We supply science kits to a large toy and school-supplies maker, which sells them under its own name and reopens our price every year.
They want a water-hydraulic robot arm kit: a table-top arm that children build themselves and work by hand through syringe-type cylinders.

1. We need 100,000 kits a year. This is a cheap product, and cost decides wherever two answers both work. The customer questions every extra tool, so use the same piece again where you can.
2. Six separate movements: base turn, shoulder, elbow, wrist tilt, wrist roll and grip. Each has its own hand control. No motor, battery or mains.
3. It lifts 50 g at full reach. Reach is at least 270 mm from the turning axis and at least 350 mm above the table. It must also pick up from the table with the hand pointing straight down.
4. The base turns at least 240°, the hand rolls at least 150°.
5. It grips things from 10 to 40 mm thick, and can be changed over to lift a smooth card.
6. A hand force of 15 N works every control through its whole travel. When the hand lets go, the arm stays where it is and keeps its grip.
7. Leaning on a control with 40 N must not burst any part that holds water. Pushing the arm round by hand must not break the turning drive.
8. Base and controls fit on 260 × 300 mm of desk. The filled kit weighs no more than 750 g and does not tip with its load at full reach. Schools will also fix it to a board with 3 mm wood screws.
9. Children must be able to see the water at work.
10. It is built at home with small cross-head screwdrivers and hand pressure, without liquid glue, and used indoors.

# The design

**What 50 g at full reach asks of the joints**

I set the shoulder 67.5 mm above the table and 20.5 mm behind the turning axis. The upper arm is 116 mm, the forearm 129 mm, and the pads grip 141 mm beyond the wrist. With the upper arm leaning forward to 64°, reach is −20.5 + 50 + 129 + 141 ≈ 300 mm.

At that reach the load puts 0.05 × 9.81 × 0.32 = 0.16 N m on the shoulder. The arm's own estimated weight adds 0.23 N m, so the shoulder needs 0.39 N m. The elbow needs 0.30 N m and the wrist 0.12 N m.

**Choices that shape the kit**

| Question | Chosen | Rejected, and why |
|---|---|---|
| Water lines | One tube per cylinder: pressure out, suction back | Two tubes: ten lines to fill, and a seal round every rod |
| Base turn | Crank, bevel gears and worm | A sixth cylinder with a rack: see below |
| Holding still | A friction brake in each lever | Brakes at the joints: more weight on the arm |
| Cylinders | Own mouldings with pivots and nipples | Bought syringes: separate pivot mounts, and bores that don't match the strokes |

**One master cylinder for five movements**

Each lever is 59.5 mm long to its handle and works its piston on a 16 mm crank. Brake and seal take about 7 N of the hand's 15 N. The rest gives 8 × 59.5 / 16 / 104 mm² ≈ 2.9 bar in an 11.5 mm bore. The master's 22.2 mm stroke moves 2.3 ml, and I choose the arm's bores so that this is enough for four movements, while the grip with its accumulator uses all of it:

| Movement | Bore, mm | Stroke, mm | Water, ml |
|---|---|---|---|
| Shoulder | 9 | 25.9 | 1.6 |
| Elbow | 9 | 33.4 | 2.1 |
| Wrist tilt | 7.5 | 44.8 | 2.0 |
| Wrist roll | 10.5 | 18.8 | 1.6 |
| Grip, with accumulator | 10.5 and 9 | 15.7 and 15 | 2.3 |

With a 9 mm bore the wrist tilt would need 2.9 ml, more than a lever gives. Five identical levers and masters follow, and roll and grip share one barrel.

Shoulder and elbow cylinders push with 64 mm² × 0.286 MPa = 18 N on arms of 39 mm at full reach. That is 0.7 N m, against 0.39 and 0.30 needed.

Wrist tilt is the tight one. With 98° of travel its arm would shrink to 13 mm at the top, and hand and load alone would take 9 N, or 2 bar. With friction I estimate 2.6 to 5 bar over the last five of those degrees, which means up to about 21 N on the handle. A larger bore would cure that but run out of water. So the tilt piston stops at 93°, where its arm is still 18 mm and 2.6 bar takes 7 + 0.26 × 104 × 16 / 59.5 ≈ 14 N on the handle; this costs about 6 mm of height and leaves 391 mm. The kit can't be released until the 14 N, which rests on my guess of the friction, has been measured.

**Turning the base without a brake**

A 9 mm cylinder would turn the base 240° with a rack on a pinion of 8.6 mm radius. Pressure would give 0.16 N m and suction 0.04 N m. I estimate that the loaded turntable needs 0.2 N m, so this loses.

The crank drives a single-start worm and a 22-tooth wheel through 1:1 bevel gears. The worm's lead angle is 7°, so it locks if friction exceeds about 0.12. Nylon on acetal may come close to that; if a trial shows creep, the lead angle must shrink. The price is 16.5 turns for 270°.

Six sprung fingers of the wheel sit in flutes on the turntable's spigot. They are sized to click over at 0.6 N m, when someone pushes the arm or cranks against a stop.

**Staying put when the hand lets go**

In each lever a spring presses a rubber-lined shoe under two arched hoods with 20 N. At a friction coefficient of about 0.8 and 24.2 mm radius this holds 0.39 N m. The worst load on a lever is the shoulder's: its 0.39 N m on an arm of 39 mm is 10 N, and 10 / 64 × 104 × 16 mm gives an estimated 0.26 N m.

The jaws close by suction, which would fade with the smallest leak. The accumulator's piston is therefore drawn in against a spring of 2.6 to 4.9 N, which keeps 0.4 to 0.75 bar of suction in the circuit, less about 0.15 bar for seal drag.

**Wrist and hand**

Roll uses a rack and a 12-tooth pinion of module 1. Suction gives 6.9 N on the way back and a return spring at least 3.4 N. Less 1 N of seal drag, that is 9.3 N × 6 mm = 0.056 N m.

The grip cylinder lies on the roll axis and sends its rod through the pinion to two parallelogram fingers. Suction gives about 1.5 N a pad. The rod's nose is a small piston behind a suction cup. With four latches lifted, the finger units come off and leave the cup free for cards.

**The post that takes the shoulder cylinder**

At 40 N on a handle the pressure is 33 × 59.5 / 16 / 104 ≈ 12 bar at mid-travel, and the shoulder cylinder pushes with 76 N. Its rod sits on a post beside the arm. I make the post 9 mm thick up to 8.2 mm from the load, and 5.9 mm beyond. The thin part then sees about 32 MPa. At 5.9 mm all the way it would see 55 MPa, above the yield of ABS.

Near the ends of a lever's travel the crank's working arm shrinks to 11.2 mm, and 40 N gives up to 17 bar. A shoulder circuit filled to work there would put 45 MPa on the thin part, about that yield, so it must be thickened before release.

**Pieces, materials and processes**

At this volume nearly everything is injection moulded. Arm, levers and wrist are halves that open at their joint faces, so most hollows need no slides.

| Pieces | Material | Process and what it asks |
|---|---|---|
| Console, drum, turntable, arm, levers, fingers, most rods | ABS | Moulded; walls mostly 1.6 to 2.5 mm, drafted |
| Eleven barrels, wrist housing, gripper hub | Clear PC | Moulded; slides draw bores and nipples |
| Pivot pins, worm wheel, bevel gear, rack, gripper rod, brake shoes | Acetal | Moulded; pins cored out |
| Worm shaft, roll pinion | PA6 | Moulded; run against acetal |
| Twelve piston seals | NBR, 50 Shore | Pressed; parted at the back, so no flash lies on a bead |
| Suction cup | Silicone | Pressed |
| Pads, brake linings, rubber feet | Foam, rubber | Die-cut sheet |
| Springs | Spring steel; stainless in the accumulator | Coiled |
| 35 tapping screws, washers, two lever axles, three 8 × 30 pins as weights | Steel | Bought |

**Tubes, building and service**

Six soft tubes, 3.4 mm outside and 2.2 mm inside, push 5.5 mm onto barbed nipples. Five rise through a comb and two loose clips to the arm. The sixth joins the first master to the accumulator.

The builder starts with console, weights, drum and worm drive. Cylinders are oiled, given their tubes and pumped free of air under water while loose. Levers with their masters follow, then arm, wrist and fingers, and the tubes are laid last. A leaking master comes out with its lever, once the handle is off and the axle has been pushed out with a blade.

**Check against the brief**

| Need | Verdict |
|---|---|
| 1. Volume, cost | Processes suit 100,000 a year; not costed: the tools for 70 different mouldings must be priced first |
| 2. Six movements by hand | Met: five levers and a crank |
| 3. 50 g, reach, height, table | Met by calculation: 300 mm out, about 391 mm up; pointing down, the 145 mm hand reaches the table with the forearm 12° down: 67.5 + 104.3 − 26.8 = 145 mm |
| 4. Turn and roll | Met: 270° and 180° |
| 5. Grip 10 to 40 mm; card | Met: opens to 48 mm; the cup is to be tested |
| 6. 15 N everywhere | By calculation about 14 N at the top of the wrist tilt; to be tested, since the friction is a guess. Crank met: 200 / 22 / 17.5 ≈ 0.5 N before friction |
| 6. Stays put, keeps its grip | To be tested; friction in linings and worm decides |
| 7. No burst at 40 N | Barrels met: 1.7 × 5.75 / 1.25 = 7.8 MPa, and even three times that at a port is far below PC's yield of about 60 MPa; tubes on nipples and the snapped-on collars and cap that stop the pistons to be tested |
| 7. Arm pushed round | Clutch set for 0.6 N m; to be tested |
| 8. Desk space | Met: 227 × 266 mm, crank swing included |
| 8. Mass | Met: about 660 g |
| 8. Doesn't tip | Estimated 0.24 N m tipping against 0.45 N m holding; to be tested |
| 8. Board screws | Met: four 3.3 mm holes |
| 9. Water visible | Met: clear barrels and tubes |
| 10. Home build | Screws, snaps, pressed pegs and self-adhesive pads; pressing in the axles is to be tested |

Weak spots:
- The kit weighs 6.5 N, so a 15 N push slides it. The other hand rests on the console, or the kit is screwed down; whether that will do is a question for the buyer.
- If the hand is held fast while its lever is forced with 40 N, the roll pinion's teeth pass their yield. The wrist-tilt rod may buckle at about 27 N. Both stay open: pinion and rack need wider teeth, and the rod a stiffer material.
- A hanging hand meets the console before the elbow is fully down, so the wrist must be raised first.
- Air left in a circuit makes its joint springy.

design.py (build123d, millimetres) builds the pieces and their assembly, and ends with product, the parts list, where each made piece names the folder of its shop programs. Its other words: bodies: what moves as one, the first standing still; joins: how the copies of a body hold; joints: a tree, each at 0 in the pose drawn; stops: copies that meet at the end of a range; loops: pins that close a linkage; couples: gears, screws, belts and cables; springs: their two ends; cables: drawn only; order: each copy with the way it comes from, and how far; show: about six seconds of the product at work; along: threaded on before the wire is fixed; yearly: how many are made in a year; spec: the ratings, loads, sizes and flows of such a product; drives: what moves each axis; tools: tool points with their payload. Part 1 of 4:

FILE: design.py
"""Water-hydraulic robot arm kit: five levers with master cylinders and a crank on a console work a six-axis arm."""
from math import acos, asin, atan2, copysign, cos, degrees, dist, pi, radians, sin, sqrt, tan

from build123d import *


# ---------------------------------------------------------------- moulding and fits
DRAFT, FINE = tan(radians(1)), tan(radians(0.6))  # walls; ribs, bosses and deep cores
WALL, BASE_WALL, RIB = 1.6, 2.5, 1.0
PLAY = 0.2  # on the diameter of a running fit
CRUSH = 0.25  # pressed pegs are polygons in round holes; their corners stand so much over on the diameter, and crush
THROAT, TIGHT_THROAT = 0.15, 0.2  # what each lip of a snap bearing stands over its pin; where a cylinder can pull it out
PEG, PEG_LENGTH = 2.4, 2.9  # short enough to go without draft
PEG_SLOT = 0.25  # of several pegs far apart one sits in a round socket, the others in slots so much longer each way
BOSS, PILOT, CLEAR, HEAD_SEAT = 4.4, 1.7, 2.4, 4.8  # for 2.2 tapping screws
PC_PILOT = 1.9  # for the same screws in polycarbonate
BIG_BOSS, BIG_PILOT, BIG_CLEAR = 5.8, 2.3, 3.2  # for 2.9 tapping screws
BACKLASH = 0.2
SIDES = (1, -1)

# ---------------------------------------------------------------- axes, and the pose
YAW = 5.7  # the arm points along -x, turned so far toward the console
SHOULDER = (-20.5, 67.5)  # behind the base axis, above the table
UPPER_ARM, UPPER_ARM_ANGLE = 116, 82.3
FOREARM, FOREARM_ANGLE = 129, 18.2
HAND_ANGLE = -85  # from the forearm
ROLL_HEIGHT, ROLL = 12, -41  # the roll axis above the pitch axis; from level fingers
FINGER_ANGLE = 4  # of the finger links, from straight ahead
BASE_RANGE = (-225 - YAW, 45 - YAW)
SHOULDER_RANGE, ELBOW_RANGE, PITCH_RANGE = (-18, 27), (-43, 1), (0, 93)  # further up, the tilt's short arm would ask more than 15 N of the hand
ROLL_RANGE = (-90 - ROLL, 90 - ROLL)
JAW_GAP = 48

# ---------------------------------------------------------------- console
SOLE = 1.5  # the underside, above the pads
CONSOLE_HALF, APRON_BACK, APRON_CORNER, APRON_TIP, APRON_TOP = 106, -160.4, -167, -193.5, 20
APRON_NOSE = (-30.5, 1)  # where the two slanted fronts meet the crank's boss
BAYS = (-87, -54, 21, 54, 87)
BAY_HALF, BAY_BACK, RAIL_TOP, VALLEY = 15, -61, 12, 6
LEVER_AXLE, MASTER_PIVOT = (-136, 8), (-69, 15)  # y, z
HOOD_R, BRAKE_R, MASTER_LUG_R = 26.2, 24.2, 6
AXLE_D, AXLE_END, AXLE_KNURL, AXLES = 3, 104.6, 4, {1: 100, -1: 70}  # one steel rod for the right levers, one for the left
SPINE_HALF, SPINE_TOP, SPINE_RAIL, TROUGH_HALF, TROUGH_WINDOW = 11.5, 24, 28, 9.2, 7.9
DECK_TOP, WING_TOP = 14, 21
WING = [(113, -49.5, 2), (109.5, -61.5, 2), (77, -54), (34, -41), (32, -33), (42, -19.5), (82, -33)]
WING_HOLE, WING_BUTTON = (104, -53.5), (76, -42.5)
POST_AT, TOWER_TOP, TENON = (-3, -58), 44, 6
WEIGHT_D, WEIGHT_LENGTH, WEIGHT_PITCH, WEIGHT_IN = 8, 30, 37, 7
WEIGHTS = {1: (27, 64), -1: (36,)}  # along the right and the left front
SEAMS = {1: ((3, 37), (55, 86), (100, 106)), -1: ((3, 8), (20, 45), (63, 78))}  # from, to along the same fronts, with a step between each two
WEIGHT_WINDOW, COVER_SEAT = 5, 2
WEIGHT_Z = SOLE + WALL + sqrt(WEIGHT_D ** 2 - WEIGHT_WINDOW ** 2) / 2

# ---------------------------------------------------------------- base drive
WHEEL_TEETH, MODULE, WORM_R = 22, 1, 4
SHAFT_X, SHAFT_Z = -(WHEEL_TEETH * MODULE / 2 + WORM_R), 13.5
CRANK_AT, CRANK_BOSS, CRANK_SEAT, CRANK_TOP = (SHAFT_X, -184.5), 30, 17.5, 30
CRANK_THROW, CRANK_ANGLE, CRANK_POST, CRANK_POST_TOP, GRIP_PEG = 17.5, 160, 5, 22.8, 5
BEVEL_TEETH, BEVEL_R, BEVEL_TIP, BEVEL_SMALL, BEVEL_LARGE, BEVEL_BACK = 16, 10, 11, 7, 12.5, 19  # the last three from the apex
JOURNAL, JOURNALS, SHAFT_CROSS, SHAFT_BLADE = 6.6, (-157, -13, 13), 9, 2.2  # the worm lies between the last two; the one beyond it
CAP_SCREW, CAP_SEAT, CAP_THICK = 6.8, 8, 2  # the caps of the worm's bearings: their screws from the shaft
STUB, STUB_END = 4.8, 11  # the square that drives the bevel gear; its end from the apex
# Six sprung fingers of the worm wheel sit in the flutes of the turntable's spigot. Forced by the crank or by a push on the arm, they click over
# at 0.6 N m: three times what turns the arm, and six tenths of what the wheel's teeth bear.
FLUTES, FLUTE_DEPTH, FLUTE_FLANK, FLUTE_TOP = 18, 0.5, 40, 9.5
CLUTCH_FINGERS, CLUTCH_ROOT, CLUTCH_R, CLUTCH_PRELOAD = 6, 14.5, 7, 0.14
DRUM_D, DRUM_FLOOR, TUNNEL_TOP = 87, 3, 19.4
FOOT_ANGLES, FOOT_SCREW_R, FOOT_HOLE_R, FOOT_TOP = (43, 137), 47.5, 70, 17
BOARD_HOLE, BOARD_HEAD, BOARD_SEAT, FOOT_D, FOOT_HOLE = 3.3, 6, 8, 8.4, 3.6  # four holes by which it can be screwed to a board, each through a rubber ring
EAR, EAR_TOP = (54, -33), 8
TABLE_D, TABLE_SKIRT, TABLE_TOP, SPIGOT, SPIGOT_END = 95, 47, 56, 11, 5
DRUM_TOP, GUARD_TOP = TABLE_TOP - BASE_WALL, 66
STOP_R, STOP_WIDTH = 38.4, 4

# ---------------------------------------------------------------- cylinders: bores and strokes
BARREL_WALL, PISTON, ROLL_PISTON, LEDGE = 1.25, 7, 5.6, 1.2  # a piston is its seal and the skirt behind it; its face stops on a ledge
# Each piston wears a syringe's rubber cap, whose bead no parting line crosses. At 50 Shore, oiled, it drags about 1 N
SEAL_LENGTH, SEAL_FACE, SEAL_BUTTON, SEAL_BEAD, SEAL_WALL, SEAL_LIP, SEAL_SQUEEZE = 4.4, 1.1, 1.8, 2, 1.6, 0.6, 0.11
MASTER_BORE, SLAVE_BORE, PITCH_BORE, WRIST_BORE = 11.5, 9, 7.5, 10.5
MASTER_MOUTH, SHOULDER_MOUTH, ELBOW_MOUTH, WRIST_BARREL, SPRING_MOUTH = 36, 37, 45, 32.5, 38
NIPPLE_D, NIPPLE_ROOT, NIPPLE_BORE, NIPPLE_END, TUBE_D, TUBE_BORE, TUBE_PITCH = 2.9, 3.8, 1.1, 12.5, 3.4, 2.2, 4.5
BARB_D, BARBS, TUBE_GRIP = 3.3, (2, 4), 5.5  # soft PVC tube starts on a tip as wide as its bore, and is pushed so far over two barbs
TRUNNION, ROD_THICK, ROD_WEB, COLLAR_END = 4, 2.6, 1.8, 1.4
MASTER_ROD_WIDTH, SLAVE_ROD_WIDTH = 9, 4.6
PITCH_ROD_WIDTH, PITCH_ROD_THICK, PITCH_NECK = 5.4, 4.8, 4.3  # an H that fills the bore, and is thin only in the horn's fork
# The accumulator's piston is drawn in against its spring at 0.4 to 0.75 bar of suction, and so keeps the jaws pressed.
SPRING_AT, SADDLES = (SHAFT_X, -71, 31), (-81, -98)
SPRING_SEAT, SPRING_TRAVEL, SPRING_GUIDE = 4, 15, 1.6
KNOB_GAP = 108  # the cap's skirt is open underneath by so many degrees, and so springs over the barbs
ACCUMULATOR_SPRING = dict(wire=0.5, outer=7.2, active_coils=12, free_length=43, fitted_length=round(SPRING_MOUTH - SPRING_GUIDE - PISTON - SPRING_SEAT, 1))  # 2.6 to 4.9 N

# ---------------------------------------------------------------- levers
LEVER, LEVER_CRANK, LEVER_HALF, LEVER_PEG = 59.5, 16, 5, (-0.5, 33)
LEVER_ANGLES, LEVER_RANGE = (18, 5, -30, 44, 44), (-42, 46)
HANDLE_HALF, HANDLE_R = 12, 5
# 20 N on a rubber lining, with the drag of the seals, hold 0.43 N m; arm and payload put 0.26 N m on a lever at most.
SHOE_ANGLE, SHOE_BACK, SHOE_FOOT, SHOE_STEM, BRAKE_SEAT = 124, 19.8, 13, 5.2, 4.2
LINING_LENGTH, LINING_WIDTH, LINING_THICK, LINING_PROUD, LINING_SQUEEZE = 25, 6, 3, 1, 0.2
BRAKE_SPRING = dict(wire=0.7, outer=5, active_coils=7, free_length=13.5, fitted_length=SHOE_FOOT - BRAKE_SEAT)
SHOE_FREE, COLLAR_GAP = 0.6, 0.6  # how far the lever's nose lets the shoe out; how far short of the collar that nose stops the piston

# ---------------------------------------------------------------- arm: x forward, y up, z to its right
NECK_HALF, CHEEK_IN, CHEEK_RIM, CHEEK_OUT, CHEEK_R = 10, 10.2, 16, 19, 19
CHEEK_TONGUE, CHEEK_SCREWS, CHEEK_MIDDLE = (-9, 16), (-15, 21.8), (CHEEK_IN + CHEEK_RIM) / 2  # a tongue in the deck, and two screws from below
SHOULDER_PIN, ELBOW_PIN, WRIST_PIN = 6.5, 7, 5
SHOULDER_FOOT, SHOULDER_POST, SHOULDER_SIDE, POST_D, POST_ROOT = (27.5, 66), (5, 45.5), 24, 5.9, 9
ELBOW_FOOT, ELBOW_ROD, FORK_GAP = (38.7, 47.5), (46, 0), 7.2
ARM_LEFT, HEAD_LEFT, HEAD_RECESS, HEAD_R, PLATE_OUT = 14, 16, 12, 12.4, 15
ELBOW_STOP_R, ELBOW_STOP_ANGLE = 8.2, 60  # a peg between two ribs of the forearm
OVERRUN = 3  # the pistons end each stroke in their barrels; the links' own stops stand so many degrees beyond
ARM_PEGS, PLATE_SCREW, PLATE_PEG, BRACKET_SCREW = ((-6, 20), (15.5, 41), (17, 92), (1.5, 88)), (-2.3, 58.5), (18, 45.5), (-1.5, 121)
FORE_HALF, NOSE_HALF, ROOT_OUT, FORE_TOP, FORE_BOTTOM = 11, 14, 26, 12.5, -7
ROOT_SCREWS, NOSE_SCREW, NOSE_PEG, FORE_PEG = ((18, 8), (18.6, -2.8)), (97, 6), (108, -2), (68, 3)
ROOT_SEAT, NOSE_SEAT = 5, 11.5
CLIP_STUD = (2.5, 6.5, 12.6)  # from, to along the forearm; length
HORN_HALF, HORN_PIVOT, HORN_PIN = 6.5, (FOREARM - 42, 32), 3  # the horn's head reaches back between the link's rails
LOBE_R, LOBE_ANGLE, LOBE_PIN, CARRIER_IN, CARRIER_OUT = 31, 119, 3.4, 10.5, 13.5
CARRIER_EAR, EAR_IN, EAR_SEAT, KEEL_PEGS, KEEL_HALF = (1.6, 28), 6.5, 8.5, ((32, -0.4), (44, -0.4)), 2
LINK_HALF, LINK_TAIL, LINK_END, LINK_LOW, PITCH_MOUTH, PITCH_BARREL, PITCH_NIPPLE, LINK_CATCHES = 11, 4, 97, -4.5, 75.5, 55, 7, (81, 92)

# ---------------------------------------------------------------- wrist and gripper: x along the hand
HOUSING_BACK, HOUSING_FRONT, HOUSING_HALF, HOUSING_WALL = 22.5, 53, 9.5, 1.4
HOUSING_SCREWS, HOUSING_SEAT = ((48.6, 22.6), (26, 25.2)), 6  # one each side of the roll cylinder, which pushes the halves apart; the second under the cover
GRIP_MOUTH, FLANGE_D, FLANGE, BARREL_KEY = 27, 14.5, 3, 3.8
RACK_AT, RACK_WIDTH, RACK_BACK, RACK_TAIL, ROLL_MOUTH = (37, 19.5), 6, 2, 15.8, 10.5
ROLL_SEAT, RACK_STOP, RACK_CHANNEL = 7.9, 7.2, 4.7  # the return spring's seat, its least length, and half the width of the channel that it stands on
PINION_TEETH, PINION_SHIFT, PINION_FROM, PINION_WIDTH, PINION_KEY, PINION_END = 12, 0.3, 34.2, 5.6, 6.6, 47.5
NECK_D, NECK_FRONT_D, NECK_FROM, GRIP_ROD = 12, 9, 42, 3.6
# Hub and pinion are one spindle, which runs in the housing's front wall and on a journal behind the teeth; the rib round the neck stands clear, and only takes a knock.
PINION_JOURNAL, NECK_RELIEF = 7, 1  # diameter; on the neck's diameter
HUB_BACK, HUB_FRONT, HUB_SIDE, HUB_HALF, HUB_SEAT = 55, 87, 19.5, 10.5, 7.5
HUB_SCREWS = [(x, s * 15.6) for x in (63.4, 83.4) for s in (1, -1)]
LINK_PIVOT, CRANK_PIVOT, FINGER_LINK, FINGER_PIN, LINK_THICK = (74, 35), (74, 26.5), 28, 3, 4
INNER_ARM, INNER_ANGLE, KNOB = 17.5, -96, 4.4  # the bell crank's arm to the crosshead
CROSSHEAD_HALF, CROSSHEAD_BACK, CROSSHEAD_RIBS = 1.6, 8.6, 5.6  # it slides between ribs of the hub, and so rolls with the hand
BRACKET_IN, BRACKET_OUT, BRACKET_PEG = 4.8, 12, (65.4, 24)
# A flip latch turns on its cross pin in the bracket; its leg drops through the hub, and clicks under a ledge that takes the finger's pull.
FLIP_PIVOT, FLIP_PIN, FLIP_PIN_HALF, FLIP_HALF, FLIP_FLOOR, FLIP_OPEN = (30.75, 10.5), 2.2, 6.2, 3, 8.7, 30
FLIP_LEDGE, FLIP_CATCH, FLIP_LEG, FLIP_BARB, FLIP_THROAT = 15, 5, 1.1, 0.5, 0.08
FINGER_HALF, KNUCKLE_HALF, FINGER_FACE, FINGER_SCREW, FINGER_SEAT = 7, 9.5, -22.7, (15.5, -10.5), 2
PAD_FROM, PAD_LENGTH, PAD_WIDTH, PAD_THICK, PAD_CORNER = 3.5, 39.5, 13, 2.5, 0.8
PAD_TOE, JAW_OVERRUN = 1, 0.8  # the pads toe in by so many degrees, and the stroke runs on after they meet, to take up the pins' play
CUP_D, CUP_SEAT, CUP_LIP, SLEEVE_FROM, SLEEVE_D, SLEEVE_BORE, PLUNGER_FACE = 24, 88.5, 94, 75.2, 8.2, 5, 12.2

# ---------------------------------------------------------------- tube guides
CLIP_SLOTS, BRACKET_SLOTS = (5.5, 5.5 + TUBE_PITCH), (-3.2, -3.2 + TUBE_PITCH)
TUBE_THROAT, HINGE_PIN = 3, 3.3  # between the lips of a slot; across the corners of the latch's hexagonal pins
BRACKET_TUBES = 12.8  # from the upper arm's split
COMB_Y, COMB_FOOT, COMB_HEIGHT, LATCH_HINGE, LATCH_LEAN, LATCH_HEIGHT = -68, 67, 22, 86, 8, 32

# ---------------------------------------------------------------- drafted features
CORES = []  # every hollow of the piece being built, with the way its steel is drawn: the moulds are made from these


def ring(x, y, r):
    """A node of an outline that wraps round a circle; a plain node is a corner (x, y) or (x, y, fillet)."""
    return (x, y, r, "ring")


def disc(x, y, d):
    return [ring(x, y, d / 2)]


def rect(x0, y0, x1, y1, r=0):
    return [(x0, y0, r), (x1, y0, r), (x1, y1, r), (x0, y1, r)]


def bar(a, b, width):
    """A strip from a to b with square ends."""
    n = (Vector(b) - Vector(a)).normalized().cross(Vector(0, 0, width / 2))
    return [(p[0] + s * n.X, p[1] + s * n.Y) for p, s in ((a, 1), (b, 1), (b, -1), (a, -1))]


def flipped(nodes):
    return [(n[0], -n[1], *n[2:]) for n in nodes]


def both(nodes):
    """Half an outline, and its image about the x axis."""
    return nodes + flipped(nodes)[::-1]


def polar(r, degrees, about=(0, 0)):
    return (about[0] + r * cos(radians(degrees)), about[1] + r * sin(radians(degrees)))


def turned(nodes, degrees, about=(0, 0)):
    c, s = cos(radians(degrees)), sin(radians(degrees))
    return [(about[0] + n[0] * c - n[1] * s, about[1] + n[0] * s + n[1] * c, *n[2:]) for n in nodes]


def outline(nodes, z=0, inset=0):
    """The lines and arcs through the nodes at height z, moved inward by inset."""
    if len(nodes) == 1:
        return [Edge.make_circle(nodes[0][2] - inset, Plane((*nodes[0][:2], z)))]
    if sum(a[0] * b[1] - b[0] * a[1] for a, b in zip(nodes, nodes[1:] + nodes[:1])) < 0:
        nodes = nodes[::-1]
    at, wrap = [complex(*n[:2]) for n in nodes], [n[2] if len(n) == 4 else 0 for n in nodes]
    ways = []
    for a, b, ra, rb in zip(at, at[1:] + at[:1], wrap, wrap[1:] + wrap[:1]):
        lean = (ra - rb) / abs(b - a)
        ways.append((b - a) / abs(b - a) * complex(sqrt(1 - lean * lean), lean))
    corners = []
    for n, p, r, u, v in zip(nodes, at, wrap, ways[-1:] + ways, ways):
        turn = atan2((v / u).imag, (v / u).real)
        if r:
            turn, centre, r = turn % copysign(2 * pi, r), p, r - inset
        else:
            r = copysign(max(n[2] - copysign(1, turn) * inset, 0.1), turn) if n[2:] and n[2] and abs(turn) > 0.01 else 0
            centre = p + u * complex(-tan(turn / 2), 1) * (r + inset)
        corners.append([Vector(q.real, q.imag, z) for q in (centre - 1j * r * u * complex(cos(turn * k), sin(turn * k)) for k in ((0, 0.5, 1) if r else (0,)))])
    edges = []
    for c, after in zip(corners, corners[1:] + corners[:1]):
        edges += [Edge.make_three_point_arc(*c)] if c[1:] else []
        edges.append(Edge.make_line(c[-1], after[0]))
    return edges


def flank(a, b):
    """The plane or cone between two edges."""
    if a.geom_type == GeomType.LINE:
        return Face(Wire.make_polygon([a @ 0, a @ 1, b @ 1, b @ 0]))
    if abs(a.arc_center.X - b.arc_center.X) + abs(a.arc_center.Y - b.arc_center.Y) > 1e-6:
        return Face.make_surface_from_curves(a, b)
    way = (a @ 0 - a.arc_center).cross(a % 0)
    return Face.revolve(Edge.make_line(a @ 0, b @ 0), degrees(a.length / a.radius), Axis(a.arc_center, (0, 0, copysign(1, way.Z))))


def lofted(nodes, levels):
    """A solid through the outline at each (z, inset)."""
    if len(nodes) == 1:
        x, y, r = nodes[0][:3]
        return Pos(x, y) * spun([(0, levels[0][0]), *((r - inset, z) for z, inset in levels), (0, levels[-1][0])])
    nodes = [n[:2] if len(n) == 3 and n[2] <= min(inset for _, inset in levels) else n for n in nodes]  # a wall swallows a smaller fillet
    rims = [outline(nodes, z, inset) for z, inset in levels]
    faces = [flank(a, b) for low, high in zip(rims, rims[1:]) for a, b in zip(low, high)]
    return Solid(Shell([Face(Wire(rims[0])), *faces, Face(Wire(rims[-1]))])).fix()


def drafted(nodes, z0, z1, edge=0, inset=0, slope=DRAFT):
    """The outline at z0, narrowing toward z1, where its edge is chamfered."""
    far = inset + slope * (abs(z1 - z0) - edge)
    return lofted(nodes, [(z0, inset), *([(z1 - copysign(edge, z1 - z0), far)] if edge else []), (z1, far + edge)])


def spun(profile, axis=Axis.Z):
    """A solid of revolution through (radius, place along the axis)."""
    order = {(0, 0, 1): lambda r, s: (r, 0, s), (1, 0, 0): lambda r, s: (s, r, 0), (0, 1, 0): lambda r, s: (r, s, 0)}[tuple(axis.direction)]
    return Solid.revolve(Face(Wire.make_polygon([axis.position + order(*p) for p in profile])), 360, axis)


def along(plane, nodes, a, b):
    """The outline, drawn on a plane, pushed without draft from a to b along its normal."""
    return plane * Solid.extrude(Face(Wire(outline(nodes, a))), (0, 0, b - a))


def core(solid, way):
    """Cuts a hollow whose steel is drawn along way: +Z and -Z are the mould's halves, any other a slide."""
    CORES.append((add(solid, mode=Mode.SUBTRACT).solids(), way))


def pad(nodes, z0, z1, edge=0, inset=0, slope=DRAFT):
    add(drafted(nodes, z0, z1, edge, inset, slope))


def twin(nodes, half, edge=0, z=0):
    """A pad to both sides of the parting at z."""
    far = DRAFT * (half - edge)
    side = [*([(half - edge, far)] if edge else []), (half, far + edge)]
    add(lofted(nodes, [*((z - h, i) for h, i in side[::-1]), (z, 0), *((z + h, i) for h, i in side)]))


def pocket(nodes, z0, z1, edge=0, inset=0, slope=DRAFT):
    """A drafted hollow with its mouth at z0 and its floor at z1."""
    core(drafted(nodes, z0, z1, edge, inset, slope), "+Z" if z0 > z1 else "-Z")


def peg(at, d, z0, z1, edge=0.3):
    """A pin with a lead-in at its tip; d at its root, and drafted if it is long."""
    pad(disc(*at, d), z0, z1, edge, slope=FINE * (abs(z1 - z0) > 3.05))


def polygon(at, across, count, angle=0):
    """So far across its corners, of which one lies at angle."""
    return [polar(across / 2, angle + 360 * k / count, at) for k in range(count)]


def crush_peg(at, d, z0, z1, datum=None):
    """A peg that is pressed into a hole of diameter d; in a slot toward the datum, two corners lie across the slot."""
    angle = 90 + (degrees(atan2(datum[1] - at[1], datum[0] - at[0])) if datum else 0)
    pad(polygon(at, d + CRUSH, 6 if d < 3 else 8, angle), z0, z1, 0.3, slope=FINE * (abs(z1 - z0) > 3.05))


def hole(at, d, z0, z1):
    """A pin hole from z0 to z1; d at z1, and drafted if it is deep."""
    slope = FINE * (abs(z1 - z0) > 3.05)
    pocket(disc(*at, d + 2 * slope * abs(z1 - z0)), z0, z1, slope=slope)


def eye(at, d, half):
    """A bearing hole through a piece that parts at z = 0, drafted from both sides."""
    for side in SIDES:
        hole(at, d, side * half, 0)


def pilot(at, d, z0, z1):
    """The hole of a tapping screw: d halfway along the screw."""
    pocket(disc(*at, d + 8 * FINE), z0, z1, slope=FINE)


def oblong(at, d, datum):
    """A disc, drawn out a little toward the datum if that lies elsewhere."""
    if datum is None or dist(at, datum) < 1:
        return disc(*at, d)
    return [ring(*polar(side * PEG_SLOT, degrees(atan2(datum[1] - at[1], datum[0] - at[0])), at), d / 2) for side in SIDES]


def socket(at, z0, z1, datum=None):
    """The hole that grips a peg: a lead-in, a straight seat, and a drafted rest down to z1."""
    way, depth = copysign(1, z1 - z0), max(abs(z1 - z0), PEG_LENGTH + 0.3)
    core(lofted(oblong(at, PEG, datum), [(z0, -0.25), (z0 + way * 0.25, 0), (z0 + way * (PEG_LENGTH + 0.05), 0), (z0 + way * depth, 0.02 + DRAFT * (depth - PEG_LENGTH))]), "-Z" if way > 0 else "+Z")


def pivot(at, d, z0, z1):
    """A moulded-on pivot from z0 to z1, with a peg at its end that is pressed into the other half."""
    peg(at, d + 0.06, z0, z1, 0)
    crush_peg(at, PEG, z1, z1 + copysign(PEG_LENGTH, z1 - z0))


def ribs(lines, z0, z1, width=RIB):
    """Ribs that stand on z0 and end at z1, width thick at their tips."""
    add([drafted(bar(a, b, width + 2 * FINE * abs(z1 - z0)), z0, z1, slope=FINE) for a, b in lines])


def screw_boss(at, z0, z1, floor, d=PILOT):
    """A boss from z0 to z1 with the pilot hole of a tapping screw, cored from z1 down to floor."""
    pad(disc(*at, BOSS + 2 * FINE * abs(z1 - z0)), z0, z1, slope=FINE)
    pilot(at, d, z1, floor)


def involute(teeth, module, phase=0, shift=0, count=None):
    """Points round a 20 degree spur gear with a tooth at phase degrees; count gives only that many teeth."""
    pitch = module * teeth / 2
    base, tip, root = pitch * cos(radians(20)), pitch + module * (1 + shift), pitch - module * (1.25 - shift)
    unwound = lambda r: sqrt(max((r / base) ** 2 - 1, 0)) - acos(min(base / r, 1))
    half = lambda r: degrees((module * (pi / 2 + 2 * shift * tan(radians(20))) - BACKLASH) / 2 / pitch + unwound(pitch) - unwound(r))
    low = max(base, root + 0.1)
    radii = [root, low, (2 * low + tip) / 3, (low + 2 * tip) / 3, tip]
    flank = [(r, -half(r)) for r in radii] + [(r, half(r)) for r in radii[::-1]]
    return [polar(r, phase + 360 * k / teeth + a) for k in range(count or teeth) for r, a in flank]


def dowel(at, z0, z1, male, datum=None):
    """A boss from the wall at z0 to z1, with the peg or the socket that holds two halves together."""
    wall = 0.6 if male else 1.4 if datum else 1  # a slot is pressed at two points only, and has the thicker wall
    pad(oblong(at, PEG + 2 * wall + 2 * FINE * abs(z1 - z0), None if male else datum), z0, z1, slope=FINE)
    if male:
        crush_peg(at, PEG, z1, z1 + copysign(PEG_LENGTH, z1 - z0), datum)
    else:
        socket(at, z1, z0 + copysign(0.4, z1 - z0), datum)


def dent(nodes, z0, z1, wall=WALL, edge=0):
    """A recess from the face at z0 down to z1, with the wall carried round behind it."""
    way = copysign(1, z1 - z0)
    pad(nodes, z0 + way * (wall - 0.2), z1 + way * wall, edge, inset=-wall + 0.2)
    pocket(nodes, z0 - way * 0.6, z1, edge)


def screw_seat(at, z0, z1):
    """The sunk seat of a screw's head, from the face at z0 down to z1."""
    dent(disc(*at, HEAD_SEAT), z0, z1, 1.4)
    hole(at, CLEAR, z1, z1 + copysign(1.5, z1 - z0))


def keyhole(at, d, way, length, lip=THROAT):
    """The outline of a snap bearing for a pin of diameter d, open toward the angle way."""
    r, throat = (d + PLAY) / 2, d / 2 - lip
    x = sqrt(r * r - throat * throat) + 0.15
    return turned([ring(0, 0, r), (x, -throat), (length, -throat - 0.2 * length), (length, throat + 0.2 * length), (x, throat)], way, at)


def arch(at, r, foot):
    """A round top about at, on sides that spread a little down to foot."""
    spread = r + 2 * DRAFT * (at[1] - foot)
    return [(at[0] - spread, foot), (at[0] + spread, foot), ring(*at, r)]


def handed(nodes, side):
    """The outline, or for side -1 its image about the y axis."""
    return [(side * n[0], *n[1:]) for n in nodes]


def aim(a, b, z=0):
    """The place at a whose x points to b."""
    return Location((*a, z), degrees(atan2(b[1] - a[1], b[0] - a[0])))


XZ = Plane(origin=(0, 0, 0), x_dir=(1, 0, 0), z_dir=(0, -1, 0))  # outlines in x and z; its normal is -y
YZ = Plane.YZ

# ---------------------------------------------------------------- what follows from the sizes
ELBOW = polar(UPPER_ARM, UPPER_ARM_ANGLE)
WRIST = (FOREARM, 0)
LOBE = polar(LOBE_R, LOBE_ANGLE)
shoulder_head = lambda a=0: turned([SHOULDER_POST], a, SHOULDER)[0]
elbow_head = lambda a=0: turned([ELBOW_ROD], FOREARM_ANGLE + a, ELBOW)[0]
pitch_head = lambda a=0: turned([LOBE], HAND_ANGLE + a, WRIST)[0]
lever_head = lambda a: polar(LEVER_CRANK, 90 - a, LEVER_AXLE)
crosshead = lambda a: polar(INNER_ARM, INNER_ANGLE + a, CRANK_PIVOT)
shoulder_span = lambda a=0: dist(SHOULDER_FOOT, shoulder_head(a))
elbow_span = lambda a=0: dist(ELBOW_FOOT, elbow_head(a))
pitch_span = lambda a=0: dist(HORN_PIVOT, pitch_head(a))
master_span = lambda a: dist(MASTER_PIVOT, lever_head(a))
# a rod's length from its pivot to the piston's back, which meets the collar at full stroke
SHOULDER_ROD = shoulder_span(SHOULDER_RANGE[1]) - SHOULDER_MOUTH
ELBOW_ROD_LENGTH = elbow_span(ELBOW_RANGE[1]) - ELBOW_MOUTH
MASTER_ROD = master_span(LEVER_RANGE[0]) - MASTER_MOUTH + COLLAR_GAP
PITCH_ROD = PITCH_MOUTH - pitch_span(PITCH_RANGE[1])
FINGER_RANGE = [degrees(asin((gap / 2 + PAD_THICK - FINGER_FACE - LINK_PIVOT[1]) / FINGER_LINK)) for gap in (-JAW_OVERRUN, JAW_GAP + 2 * PAD_LENGTH * sin(radians(PAD_TOE)))]
GRIP_RANGE = [crosshead(a)[0] - crosshead(FINGER_ANGLE)[0] for a in FINGER_RANGE]
RACK_RATE = radians(PINION_TEETH * MODULE / 2)  # mm a degree
RACK_PISTON = ROLL_SEAT + RACK_STOP - ROLL_RANGE[0] * RACK_RATE
ROLL_SPRING = dict(wire=0.6, outer=9.4, active_coils=6, free_length=37, fitted_length=round(RACK_PISTON - ROLL_SEAT, 2))  # 3.4 to 9.3 N
FLUTE_CREST = SPIGOT / 2 - 0.15
TUBE_ROW = [(k - 2) * TUBE_PITCH for k in range(5)]


# ---------------------------------------------------------------- console
def front_edge(side):
    """Start and direction of the right (1) or left (-1) slanted front."""
    start = (APRON_NOSE[side > 0], APRON_TIP)
    return start, degrees(atan2(APRON_CORNER - APRON_TIP, side * CONSOLE_HALF - start[0]))


def on_front(nodes, side):
    """Nodes given along a slanted front and in from it."""
    start, angle = front_edge(side)
    return turned([(n[0], side * n[1], *n[2:]) for n in nodes], angle, start)


def cover_screws(side):
    return sorted({t + s * WEIGHT_PITCH / 2 for t in WEIGHTS[side] for s in SIDES})


def zigzag(x0, x1, y0, y1, count):
    corners = [((x0, x1)[k % 2], y0 + (y1 - y0) * k / count) for k in range(count + 1)]
    return list(zip(corners, corners[1:]))


def board_hole(at, top):
    """A boss from top down to a foot, counterbored for a screw that holds the robot to a board."""
    pad(disc(*at, FOOT_D + 0.4), top, SOLE)
    pocket(disc(*at, BOARD_HEAD + 0.2), top + 3, BOARD_SEAT)
    hole(at, BOARD_HOLE, SOLE, BOARD_SEAT)

def make_console():
    apron = [(-CONSOLE_HALF, APRON_BACK), (-CONSOLE_HALF, APRON_CORNER, 1.5), (APRON_NOSE[0], APRON_TIP), (APRON_NOSE[1], APRON_TIP), (CONSOLE_HALF, APRON_CORNER, 1.5), (CONSOLE_HALF, APRON_BACK)]
    deck = [(-96, BAY_BACK - 1), (96, BAY_BACK - 1), (77, -50), (40, -30), (-40, -30), (-77, -50)]
    left, right = BAYS[1] + BAY_HALF, BAYS[2] - BAY_HALF  # of the middle field
    wing_top = lambda x, drop=0: WING_TOP - (abs(x) - 45) / 7 - drop
    ridge = lambda side, drop=0: along(XZ, handed([(30, 0), (120, 0), (120, wing_top(120, drop)), (45, WING_TOP - drop), (30, WING_TOP - drop)], side), 0, 70)
    hood = lambda r, top: along(YZ, arch(LEVER_AXLE, r, 0), -20, 20).fuse(along(YZ, rect(LEVER_AXLE[0], 0, BAY_BACK, top), -20, 20))
    tower, step = turned(rect(-5, -5, 5, 5, 1), 0, POST_AT), turned(rect(-5, -11, 5, -4, 1), 0, POST_AT)
    lug = along(YZ, arch(MASTER_PIVOT, MASTER_LUG_R, SOLE), -20, 20).fuse(along(YZ, rect(MASTER_PIVOT[0], SOLE, BAY_BACK - 1, RAIL_TOP - 0.5), -20, 20))
    bays, pair = [(x, 0) for x in BAYS], lambda at: Locations(at, (-at[0], at[1]))
    with BuildPart() as console:
        # outer form
        pad(apron, SOLE, APRON_TOP, 1)
        pad(disc(*CRANK_AT, CRANK_BOSS), SOLE, CRANK_TOP - 3.2, 1)
        pad(rect(BAYS[0] - BAY_HALF - 1.2, APRON_BACK - 1, BAYS[-1] + BAY_HALF + 1.2, BAY_BACK + 1, 1), SOLE, VALLEY)
        pad(deck, SOLE, DECK_TOP)
        pad(rect(left - 1, APRON_BACK - 1, right + 1, BAY_BACK), SOLE, RAIL_TOP - 1)
        pad(rect(SHAFT_X - SPINE_HALF, -170, SHAFT_X + SPINE_HALF, -38), SOLE, SPINE_TOP, slope=FINE)
        pad(rect(SHAFT_X - 14.2, CRANK_AT[1], SHAFT_X + 14.2, APRON_BACK - 0.5), SOLE, SPINE_TOP - 1, 0.8)
        rail = along(YZ, [(-147, SPINE_TOP - 0.1), (-140, SPINE_RAIL), (-50, SPINE_RAIL), (-50, SPINE_TOP - 0.1)], -40, 10)
        add([drafted(rect(SHAFT_X + side * (TROUGH_WINDOW + 0.1), -148, SHAFT_X + side * (SPINE_HALF - 0.3), -51), SPINE_TOP - 1, SPINE_RAIL + 1) & rail for side in SIDES])
        pad(tower, SOLE, TOWER_TOP, 0.6, slope=FINE)
        pad(step, SOLE, TOWER_TOP - 10, 0.6, 0.1, FINE)
        add([drafted(handed(WING, side), SOLE, WING_TOP + 1) & ridge(side) for side in SIDES])
        add([drafted(handed([(114, -49, 2.5), (110, -62.4, 2.5), (84, -55.5), (84, -33)], side), SOLE, 6.5, 0.5) for side in SIDES])
        add([drafted(handed([ring(*WING_BUTTON, 10.6), ring(52, -33, 6)], side), SOLE, WING_TOP, 0.5, slope=FINE) & ridge(side, -2.4) for side in SIDES])
        add([drafted(handed(bar((45, -41), (62, -47), 2.2), side), DECK_TOP, 28, 0.4, slope=FINE) for side in SIDES])
        with Locations(*bays):
            add(drafted(rect(-BAY_HALF, -170, BAY_HALF, BAY_BACK), SOLE, 40, slope=FINE) & hood(HOOD_R, RAIL_TOP))
        add([along(YZ, arch(LEVER_AXLE, HOOD_R + 0.4, SOLE), BAYS[0] + side * 9.4, BAYS[0] + side * 13.6) for side in SIDES])  # bands on the gripper lever's hoods
        # hollowed from below
        pocket(apron, SOLE, APRON_TOP - BASE_WALL, 0.5, BASE_WALL)
        pad(disc(*CRANK_AT, CRANK_BOSS - 1), CRANK_SEAT - WALL, APRON_TOP)
        pocket(disc(*CRANK_AT, CRANK_BOSS), SOLE, CRANK_SEAT - WALL, 0, BASE_WALL)
        pocket(deck, SOLE, DECK_TOP - BASE_WALL, 0, BASE_WALL)
        pocket(rect(left + 0.4, APRON_BACK + 1, SHAFT_X - SPINE_HALF + 0.3, BAY_BACK - 1), SOLE, RAIL_TOP - 1 - BASE_WALL)
        pocket(rect(SHAFT_X + SPINE_HALF - 0.3, APRON_BACK + 1, right - 0.4, BAY_BACK + 2), SOLE, RAIL_TOP - 1 - BASE_WALL)
        core([drafted(handed(WING, side), SOLE, WING_TOP + 1, 0, BASE_WALL) & ridge(side, BASE_WALL) for side in SIDES], "-Z")
        # the curb round the drum
        add(drafted(disc(0, 0, DRUM_D + 6.4), SOLE, SPINE_TOP + 1, 0.6, slope=FINE) & along(Plane.XY, rect(-50, -50, 50, -21), 0, 30))
        pocket(disc(0, 0, DRUM_D + 1.4), 30, 0, slope=FINE)
        # wings: ribs, foot, button, finger notch and the seat of the drum's ear
        add([drafted(handed(bar(*line, 1.7), side), WING_TOP, SOLE, slope=FINE) & ridge(side, 1) for side in SIDES for line in (((63, -40), (100, -52.5)), ((66, -29), (60.5, -47.5)), ((90.5, -39), (86, -55)))])
        with pair(WING_HOLE):
            board_hole((0, 0), wing_top(WING_HOLE[0], 1))
        core([drafted(handed([ring(*WING_BUTTON, 9), ring(52, -33, 4.4)], side), WING_TOP + 1, 12).cut(ridge(side)) for side in SIDES], "+Z")
        with pair(WING_BUTTON):
            pad(disc(0, 0, 13), wing_top(WING_BUTTON[0], 1), 19.2, 0.8)
            pocket(disc(0, 0, 9.8), SOLE, 17.2)
        core([drafted(handed(bar((88.5, -47.5), (97.5, -51), 1.6), side), WING_TOP, 8).cut(ridge(side, 0.9)) for side in SIDES], "+Z")
        core([along(XZ, handed([(62, 1), (80, 1), (76, 5.5), (66, 5.5)], side), 22, 36) for side in SIDES], "-Z")
        core([drafted(handed([ring(*EAR, 6.4), ring(34, -21, 7.4)], side), SOLE, EAR_TOP + 0.2) for side in SIDES], "-Z")
        for end, top in ((rect(46, -25.5, 52.5, -20), EAR_TOP + 0.2), (rect(68, -54, 75, -47.5), DECK_TOP - BASE_WALL)):  # the walls that ear and deck cut aslant end blunt
            core([drafted(handed(end, side), SOLE, top) for side in SIDES], "-Z")
        with pair(EAR):
            pad(disc(0, 0, BIG_BOSS), wing_top(EAR[0], 1), EAR_TOP, slope=FINE)
            pilot((0, 0), BIG_PILOT, EAR_TOP, EAR_TOP + 9.5)
        # socket of the tube post
        pocket(tower, SOLE, TOWER_TOP - 8 - WALL, 0, WALL, FINE)
        pocket(turned(rect(-5, -11, 5, 1, 1), 0, POST_AT), SOLE, TOWER_TOP - 10 - WALL, 0, WALL + 0.1, FINE)
        pocket(disc(*POST_AT, TENON), TOWER_TOP, TOWER_TOP - 8, slope=FINE)
        # trough of the worm shaft, with its trusses, bridges and front bearing
        ribs(zigzag(left - 0.2, SHAFT_X - SPINE_HALF + 0.9, -130, -66, 6) + zigzag(SHAFT_X + SPINE_HALF - 0.9, right + 0.2, -130, -72, 6), RAIL_TOP - 2, SOLE, 1.2)
        pocket(rect(SHAFT_X - TROUGH_HALF, -166, SHAFT_X + TROUGH_HALF, -36), SOLE, SPINE_TOP - BASE_WALL, slope=FINE)
        windows = ((-146, -127), (-123, SADDLES[1] - 2), (SADDLES[1] + 2, SADDLES[0] - 2), (SADDLES[0] + 2, POST_AT[1] - 12))
        core([drafted(rect(SHAFT_X - TROUGH_WINDOW, y0, SHAFT_X + TROUGH_WINDOW, y1), SPINE_TOP + 1, SPINE_TOP - BASE_WALL - 0.4) for y0, y1 in windows], "+Z")
        ribs([((SHAFT_X - TROUGH_HALF - 0.5, JOURNALS[0]), (SHAFT_X + TROUGH_HALF + 0.5, JOURNALS[0]))], SPINE_TOP - 1, 6, 2.2)
        core(along(XZ, keyhole((SHAFT_X, SHAFT_Z), JOURNAL, -90, 8), -JOURNALS[0] - 2, -JOURNALS[0] + 2), "-Z")
        with Locations(*((SHAFT_X, y) for y in SADDLES)):  # the accumulator snaps into these
            pad(rect(-7.6, -1.2, 7.6, 1.2), SPINE_TOP - 1, SPRING_AT[2] + 3.5)
            core(along(XZ, keyhole((0, SPRING_AT[2]), SLAVE_BORE + 2 * BARREL_WALL, 90, 5), -2, 2), "+Z")
        # crank well
        pocket(disc(*CRANK_AT, 2 * BEVEL_TIP + 2.6), CRANK_TOP, CRANK_SEAT)
        pocket(rect(SHAFT_X - BEVEL_TIP - 1.2, CRANK_AT[1] + BEVEL_SMALL - 1, SHAFT_X + BEVEL_TIP + 1.2, CRANK_AT[1] + BEVEL_BACK + 2.6), SOLE, CRANK_TOP, slope=FINE)
        peg(CRANK_AT, CRANK_POST, CRANK_SEAT - 1, CRANK_POST_TOP)
        pad(disc(*CRANK_AT, CRANK_POST), CRANK_SEAT - 1, CRANK_POST_TOP - 10 - WALL)
        pilot(CRANK_AT, PILOT, CRANK_POST_TOP, CRANK_POST_TOP - 10)
        # apron: two panels, the stepped seam along its fronts, the slots over the weights, their ribs and the bosses of their covers
        core([drafted([(x, -163.5), (x, -175), (x + run, -163.5)], APRON_TOP + 1, APRON_TOP - 1) for x, run in ((APRON_NOSE[1] + 3, 46), (APRON_NOSE[0] - 3, -30))], "+Z")
        core([drafted(on_front([(t - 12, 6), (t + 12, 6), (t + 14, 11.4), (t - 14, 11.4)], side), APRON_TOP + 1, APRON_TOP - BASE_WALL - 0.4) for side in SIDES for t in WEIGHTS[side]], "+Z")
        core([drafted(on_front(rect(t0, 1.7, t1, 2.3), side), APRON_TOP + 0.1, APRON_TOP - 0.4) for side in SIDES for t0, t1 in SEAMS[side]], "+Z")
        core([drafted(on_front(rect(a[1] - 0.6, -1, b[0] + 0.6, 2.2), side), APRON_TOP + 1, APRON_TOP - 1) for side in SIDES for a, b in zip(SEAMS[side], SEAMS[side][1:])], "+Z")
        ribs([on_front([(t + s * 14.6, 1.6), (t + s * 14.6, 10)], side) for side in SIDES for t in WEIGHTS[side] for s in SIDES], APRON_TOP - 1, WEIGHT_Z + WEIGHT_D / 2)
        for side in SIDES:
            for at in on_front([(t, WEIGHT_IN) for t in cover_screws(side)], side):
                screw_boss(at, APRON_TOP - 1, SOLE + COVER_SEAT + WALL, APRON_TOP - BASE_WALL)
                pocket(disc(*at, 2.6), APRON_TOP + 0.5, APRON_TOP - 0.4)
        # bays: two hoods for the lever and its brake, two lugs for the master cylinder
        add([along(YZ, arch(LEVER_AXLE, 3.6, SOLE), side * (BAYS[-1] + BAY_HALF - 1), side * AXLE_END) for side in SIDES])
        with Locations(*bays):
            core(drafted(rect(WALL - BAY_HALF, -170, BAY_HALF - WALL, BAY_BACK - WALL), SOLE, 40, slope=FINE) & hood(BRAKE_R, RAIL_TOP - BASE_WALL), "-Z")
            pocket(rect(-8.4, APRON_BACK - 0.5, 8.4, -100), SOLE, 40)
            pocket(rect(-10.6, LEVER_AXLE[0] + HOOD_R + 0.6, 10.6, BAY_BACK - WALL - 0.4), SOLE, RAIL_TOP + 0.5)
            add([drafted(rect(side * 11, -80, side * (BAY_HALF - 0.05), -55), SOLE, 25, slope=FINE) & lug for side in SIDES])
            pocket(rect(WALL - BAY_HALF, -80, BAY_HALF - WALL, MASTER_PIVOT[0] - MASTER_LUG_R), SOLE, RAIL_TOP - BASE_WALL, slope=FINE)  # under the rails the lugs taper downward
            core(along(YZ, keyhole(MASTER_PIVOT, TRUNNION, -90, 14), -14, 14) & drafted(rect(-13.75, -80, 13.75, -60), 1, 20, slope=FINE), "-Z")
        core([drafted(rect(a + BAY_HALF, APRON_BACK + 1, b - BAY_HALF, BAY_BACK - 2), SOLE, VALLEY - WALL) for a, b in zip(BAYS, BAYS[1:]) if a * b > 0], "-Z")
        # the axles lie in saddles between the hoods, pass under the hoods' walls, and their knurls bite in the outer bosses;
        # behind each inner end its groove runs on, so that a blade can push the knurl out again
        y, z = LEVER_AXLE
        gaps = [(a + BAY_HALF, b - BAY_HALF) for a, b in zip(BAYS, BAYS[1:]) if a * b > 0] + [(left, AXLES[-1] + AXLE_KNURL + 0.4 - AXLE_END), (AXLE_END - AXLES[1] - AXLE_KNURL - 0.4, right)]
        add([drafted(rect(a - 0.3 - 1.2 * (b == right), y - 3.2, b + 0.3 + 1.2 * (a == left), y + 3.2), z - 3.2, z + 2, slope=FINE) for a, b in gaps])
        walls = [(x + side * (BAY_HALF - 2), x + side * BAY_HALF) for x in BAYS for side in SIDES if abs(x + side * BAY_HALF) < BAYS[-1]]
        slot, below = arch(LEVER_AXLE, AXLE_D / 2 + 0.05, 1), along(YZ, rect(y - 5, 0, y + 5, VALLEY - WALL), -CONSOLE_HALF, CONSOLE_HALF)
        core([along(YZ, slot, *wall) for wall in walls], "-Z")
        core([along(YZ, slot, face - 1, face + 1) & below for _, face in walls], "-Z")  # below the saddles the slots run right through
        core([along(YZ, flipped(arch((y, -z), AXLE_D / 2 + 0.05, -RAIL_TOP)), *gap) for gap in gaps], "+Z")
        for side, drawn in zip(SIDES, ("+X", "-X")):
            core(along(YZ, disc(y, z, AXLE_D + 0.05), side * (BAYS[-1] + BAY_HALF - 2), side * AXLE_END), drawn)
    return console.part


def weight_cover(side):
    first, *_, last = cover_screws(side)
    nodes = [(first - 3.5, 2.7), (last + 3.5, 2.7), (last + 3.5, 9.6), (last - 2, 11.3), (first - 3.5, 11.3)]
    with BuildPart() as cover:
        pad(nodes if side > 0 else flipped(nodes), 0, WALL)
        for t in WEIGHTS[side]:
            pocket(turned(rect(-WEIGHT_LENGTH / 2 - 0.2, -WEIGHT_WINDOW / 2, WEIGHT_LENGTH / 2 + 0.2, WEIGHT_WINDOW / 2), 0, (t, side * WEIGHT_IN)), WALL, 0)
        for t in cover_screws(side):
            at = (t, side * WEIGHT_IN)
            pad(disc(*at, HEAD_SEAT + 1.7), WALL, COVER_SEAT + WALL)
            pocket(disc(*at, HEAD_SEAT - 0.2), 0, COVER_SEAT)
            hole(at, CLEAR + 0.3, COVER_SEAT, COVER_SEAT + WALL)
    return cover.part


def make_weight_cover_right():
    return weight_cover(1)


def make_weight_cover_left():
    return weight_cover(-1)


def die_cut_pad(length, width, thick):
    with BuildPart() as sheet:
        with BuildSketch():
            RectangleRounded(length, width, PAD_CORNER)
        extrude(amount=thick)
    return sheet.part


def make_front_pad():
    return die_cut_pad(26, 8.6, SOLE)


def make_rubber_foot():
    with BuildPart() as foot:
        with BuildSketch():
            Circle(FOOT_D / 2)
            Circle(FOOT_HOLE / 2, mode=Mode.SUBTRACT)
        extrude(amount=SOLE)
    return foot.part


# ---------------------------------------------------------------- drum and base drive
def stop_angles():
    """Where the two stops stand in the drum; the turntable's lug lies straight ahead of the arm."""
    gap = 2 * degrees(asin(STOP_WIDTH / 2 / (STOP_R - 2)))
    return [180 + YAW + BASE_RANGE[0] - gap, 180 + YAW + BASE_RANGE[1] + gap]


def make_drum():
    tunnel = [(SHAFT_X - 7, -50), (SHAFT_X + 7, -50), (SHAFT_X + 7, -20), ring(0, 0, 14), (SHAFT_X + 8, 17.5), (SHAFT_X - 10.6, 17.5, 3), (SHAFT_X - 10.6, -17), (SHAFT_X - 7, -24)]
    with BuildPart() as drum:
        pad(disc(0, 0, DRUM_D), DRUM_FLOOR, DRUM_TOP, slope=FINE)
        for angle in FOOT_ANGLES:
            pad(turned(both([(38, 16.2), (52, 11.8, 1)]), angle), DRUM_FLOOR, TABLE_SKIRT - 4, slope=FINE)
        add([drafted(turned(rect(41, -half, 45, half), angle), DRUM_FLOOR, TABLE_SKIRT - 1, slope=FINE) for angle, half in ((6, 2), (90, 3), (174, 2))])
        add(drafted(disc(0, 0, DRUM_D + 2), DRUM_FLOOR, DRUM_FLOOR + 4, 0.4) & along(Plane.XY, rect(-50, 4, 50, 50), 0, 10))
        for side in SIDES:
            ear = handed([ring(*EAR, 6), ring(34, -21, 7)], side)
            pad(ear, DRUM_FLOOR, EAR_TOP)
            pocket(handed([ring(*EAR, 4.4), ring(42, -25.8, 4.6)], side), DRUM_FLOOR, EAR_TOP - 2)
            hole((side * EAR[0], EAR[1]), BIG_CLEAR, EAR_TOP, DRUM_FLOOR)
        pocket(disc(0, 0, DRUM_D - 2 * BASE_WALL - 0.4), DRUM_TOP, DRUM_FLOOR + BASE_WALL, slope=FINE)
        for angle in FOOT_ANGLES:  # pilasters, each with the socket and the screw boss of a foot
            for side in SIDES:
                pocket(turned([(43.6, side * 0.7), (50.2, side * 0.7), (50.2, side * 10.4), (42.2, side * 13)], angle), TABLE_SKIRT - 3, FOOT_TOP + WALL, slope=FINE)
            pocket(turned([(43.6, 0), (42.2, 13), (50.4, 10.4), (50.4, -10.4), (42.2, -13)], angle), DRUM_FLOOR, FOOT_TOP)
            pocket(turned(rect(45, -8.8, 54, 8.8), angle), DRUM_FLOOR, FOOT_TOP)
            screw_boss(polar(FOOT_SCREW_R, angle), FOOT_TOP + 11, FOOT_TOP, FOOT_TOP + 9.5)
        # the tunnel of worm and wheel, the turntable's bush and the worm's two bearings
        add(drafted(tunnel, DRUM_FLOOR, TUNNEL_TOP + BASE_WALL, inset=-BASE_WALL) & drafted(disc(0, 0, DRUM_D - 2), DRUM_FLOOR, 30))
        ribs([(polar(15, angle), polar(DRUM_D / 2 - 2, angle)) for angle in range(-30, 211, 20)], DRUM_FLOOR + 1, TUNNEL_TOP + BASE_WALL - 0.4, 1.4)
        pocket(tunnel, DRUM_FLOOR, TUNNEL_TOP)
        pad(disc(0, 0, SPIGOT + 3.6), TUNNEL_TOP + 1, TUNNEL_TOP + 6)
        pocket(disc(0, 0, SPIGOT + PLAY + 0.18), TUNNEL_TOP + 6, TUNNEL_TOP, slope=0.015)
        with Locations(*((SHAFT_X, y) for y in JOURNALS[1:])):
            ribs([((1.5 - CAP_SCREW, 0), (CAP_SCREW - 1.5, 0))], TUNNEL_TOP + 1, CAP_SEAT, 2.2)
            core(along(XZ, arch((0, SHAFT_Z), (JOURNAL + PLAY) / 2, CAP_SEAT - 1), -2, 2), "-Z")
            for side in SIDES:
                screw_boss((side * CAP_SCREW, 0), TUNNEL_TOP + 1, CAP_SEAT, TUNNEL_TOP - 1)
        for angle in stop_angles():
            pad(turned(rect(STOP_R - 2.5, -STOP_WIDTH / 2 - 0.45, DRUM_D / 2 - 1.5, STOP_WIDTH / 2 + 0.45), angle), DRUM_FLOOR + 1, TABLE_SKIRT + 3, slope=FINE)
    return drum.part


def make_bearing_cap():
    """Shuts a bearing of the worm against its side force; z up from its seat."""
    with BuildPart() as cap:
        pad([ring(side * CAP_SCREW, 0, 2.7) for side in SIDES], 0, -CAP_THICK)
        pad(rect(-JOURNAL / 2, -1.2, JOURNAL / 2, 1.2), 0, SHAFT_Z - CAP_SEAT - (JOURNAL + PLAY) / 2, 0.3)
        for side in SIDES:
            hole((side * CAP_SCREW, 0), CLEAR, -CAP_THICK, 0)
    return cap.part


def make_foot():
    plan = both([(44, 8.5), (54, 8.5), (FOOT_HOLE_R + 7, 6.8, 3)])
    top = lambda drop: along(XZ, [(40, 0), (80, 0), (80, 11 - drop), (58, 14 - drop, 3), (54, FOOT_TOP - drop, 3), (40, FOOT_TOP - drop)], -10, 10)
    with BuildPart() as foot:
        add(drafted(plan, SOLE, FOOT_TOP + 1) & top(0))
        pad(both([(55, 9), (FOOT_HOLE_R + 7.6, 7.4, 3.5)]), SOLE, 6, 0.5)
        core(drafted(plan, SOLE, FOOT_TOP + 1, 0, 1.2) & top(WALL), "-Z")
        board_hole((FOOT_HOLE_R, 0), 11.6)
        pocket(rect(53, -0.8, 63.5, 0.8), FOOT_TOP + 1, 11)
        hole((FOOT_SCREW_R, 0), CLEAR, FOOT_TOP, FOOT_TOP - 2)
    return foot.part


def bevel_teeth(phase):
    """Straight bevel teeth for shafts at right angles, about z, with their apex at the origin."""
    cone, virtual, module = BEVEL_R * sqrt(2), BEVEL_TEETH * sqrt(2), 2 * BEVEL_R / BEVEL_TEETH
    tooth = [(sqrt(x * x + y * y), atan2(y, x)) for x, y in involute(virtual, module, count=1)]
    tooth = [tooth[k] for k in (0, 2, 4, 5, 7, 9)]
    rim = lambda z: [polar(z * r / (2 * cone - r), phase + 360 * k / BEVEL_TEETH + degrees(a) * sqrt(2)) for k in range(BEVEL_TEETH) for r, a in tooth]
    small, large = outline(rim(BEVEL_SMALL), BEVEL_SMALL), outline(rim(BEVEL_LARGE), BEVEL_LARGE)
    teeth = Solid(Shell([Face(Wire(small)), *(flank(a, b) for a, b in zip(small, large)), Face(Wire(large))])).fix()
    return teeth & drafted(disc(0, 0, 2 * BEVEL_TIP), BEVEL_LARGE + 1, 0, slope=FINE)


def make_crank():
    top = CRANK_TOP - SHAFT_Z
    floor = CRANK_POST_TOP - SHAFT_Z - 0.2
    rib = along(XZ, [(4.4, floor - 0.2), (6, floor - 0.2), (9.4, top - 1), (8.2, top - 1)], -1, 1) & drafted(rect(4, -0.6, 10, 0.6), floor - 0.2, top)
    with BuildPart() as crank:
        pad([ring(0, 0, 14), ring(CRANK_THROW, 0, 6.5)], top - 3, top, 0.8)
        pad(disc(0, 0, 2 * BEVEL_TIP), top - 3, BEVEL_LARGE, slope=FINE)
        add(bevel_teeth(-CRANK_ANGLE + 90))
        pad(disc(0, 0, 8), BEVEL_SMALL, CRANK_SEAT - SHAFT_Z)
        core(spun([(0, floor), (5.4, floor), (9.5, top), (9.5, top + 1), (0, top + 1)]), "+Z")
        add([Rot(0, 0, 360 / 14 * k) * rib for k in range(14)])
        hole((0, 0), CRANK_POST + PLAY, CRANK_SEAT - SHAFT_Z, floor)
        crush_peg((CRANK_THROW, 0), GRIP_PEG, top, top + 9)
        pocket(disc(CRANK_THROW, 0, 2), top - 3, top + 4)
    return crank.part


def make_crank_grip():
    plan = [ring(0, -5.2, 3.2), ring(0.2, 0, 5), ring(0, 5.2, 3.2), ring(-0.2, 0, 5)]
    with BuildPart() as grip:
        pad(plan, 0, 17.5, 0.6)
        pocket(disc(0, 0, 7), 18, 9.5)
        for side in SIDES:
            pocket(disc(0, side * 5.8, 2.6), 0, 15.5)
        core(lofted(disc(0, 0, GRIP_PEG), [(0, -0.4), (0.4, 0.4 * FINE), (9.5, 9.5 * FINE)]), "-Z")
    return grip.part


def make_bevel_gear():
    with BuildPart() as gear:
        add(bevel_teeth(90 + 180 / BEVEL_TEETH))
        pad(disc(0, 0, 2 * BEVEL_TIP), BEVEL_LARGE, BEVEL_BACK)
        core(spun([(5.3, 9.6), (6.6, 9.6), (8.4, BEVEL_LARGE), (8.6, BEVEL_BACK), (5.1, BEVEL_BACK)]), "+Z")
        core(lofted(rect(-STUB / 2, -STUB / 2, STUB / 2, STUB / 2), [(BEVEL_BACK, -0.45), (BEVEL_BACK - 0.35, -0.11), (STUB_END, -0.03)]), "+Z")
        pocket(disc(0, 0, HEAD_SEAT + 0.6), BEVEL_SMALL, STUB_END - WALL)
        hole((0, 0), CLEAR, STUB_END - WALL, STUB_END)
    return gear.part


def make_worm_shaft():
    """Along x, which lies along the console's y, from the turntable's axis."""
    lead, root, tip = pi * MODULE, WORM_R - 1.25 * MODULE, WORM_R + MODULE
    half = lambda r: lead / 4 - 0.05 - (r - WORM_R) * tan(radians(20)) * 0.9
    front, end, rear = CRANK_AT[1] + BEVEL_BACK + 0.3, CRANK_AT[1] + STUB_END, JOURNALS[2] + 3
    with BuildPart() as shaft:
        for x0, x1 in ((front + 0.5, JOURNALS[0] - 2), (JOURNALS[0] + 2, JOURNALS[1] - 3)):
            twin(rect(x0, -SHAFT_CROSS / 2, x1, SHAFT_CROSS / 2), SHAFT_BLADE / 2)
            twin(rect(x0, -SHAFT_BLADE / 2, x1, SHAFT_BLADE / 2), SHAFT_CROSS / 2)
        add(spun([(0, front - 0.15), (BEVEL_TIP - 0.5, front), (BEVEL_TIP - 0.5, front + 1.3), (0, front + 2.1)], Axis.X))
        add(along(YZ, rect(-STUB / 2, -STUB / 2, STUB / 2, STUB / 2, 0.5), end, front))
        core(YZ * drafted(disc(0, 0, PILOT + 8 * FINE), end, front + 0.4, slope=FINE), "-X")
        for side in SIDES:  # thrust collars
            y = JOURNALS[0] + side * 1.35
            add(spun([(0, y), (7.5, y), (7.5, y + side * 1.2), (0, y + side * 1.4)], Axis.X))
        for y, back, on in zip(JOURNALS, (1.5, 4, 3), (1.5, 3, 3)):  # the worm's are long, since nylon swells
            add(spun([(0, y - back), (JOURNAL / 2, y - back), (JOURNAL / 2, y + on), (0, y + on)], Axis.X))
        for side in SIDES:
            pocket(rect(JOURNALS[0] - 0.6, -1.2, JOURNALS[0] + 0.6, 1.2), side * 4, side * 0.8)
        add(spun([(0, JOURNALS[1]), (root, JOURNALS[1]), (root, JOURNALS[2]), (0, JOURNALS[2])], Axis.X))
        start = -2.5 * lead
        section = Face(Wire.make_polygon([(start + s * half(r), r, 0) for s, r in ((-1, root - 0.3), (1, root - 0.3), (1, tip), (-1, tip))]))
        turn = Solid.sweep(section, Plane((start, 0, 0), x_dir=(0, 1, 0), z_dir=(1, 0, 0)) * Edge.make_helix(lead, lead, WORM_R), is_frenet=True)
        add([Pos(k * lead, 0, 0) * turn for k in range(5)])
        core(spun([(0, JOURNALS[1] - 2), (1.3, JOURNALS[1] - 2), (1.65, rear), (0, rear)], Axis.X), "+X")
    return shaft.part


def vee(point, foot):
    """The section of the clutch's flutes and of the ridges that sit in them, from the radius of its point out to foot."""
    return [(point, 0, 0.2), *((foot, side * (foot - point) / tan(radians(FLUTE_FLANK))) for side in SIDES)]
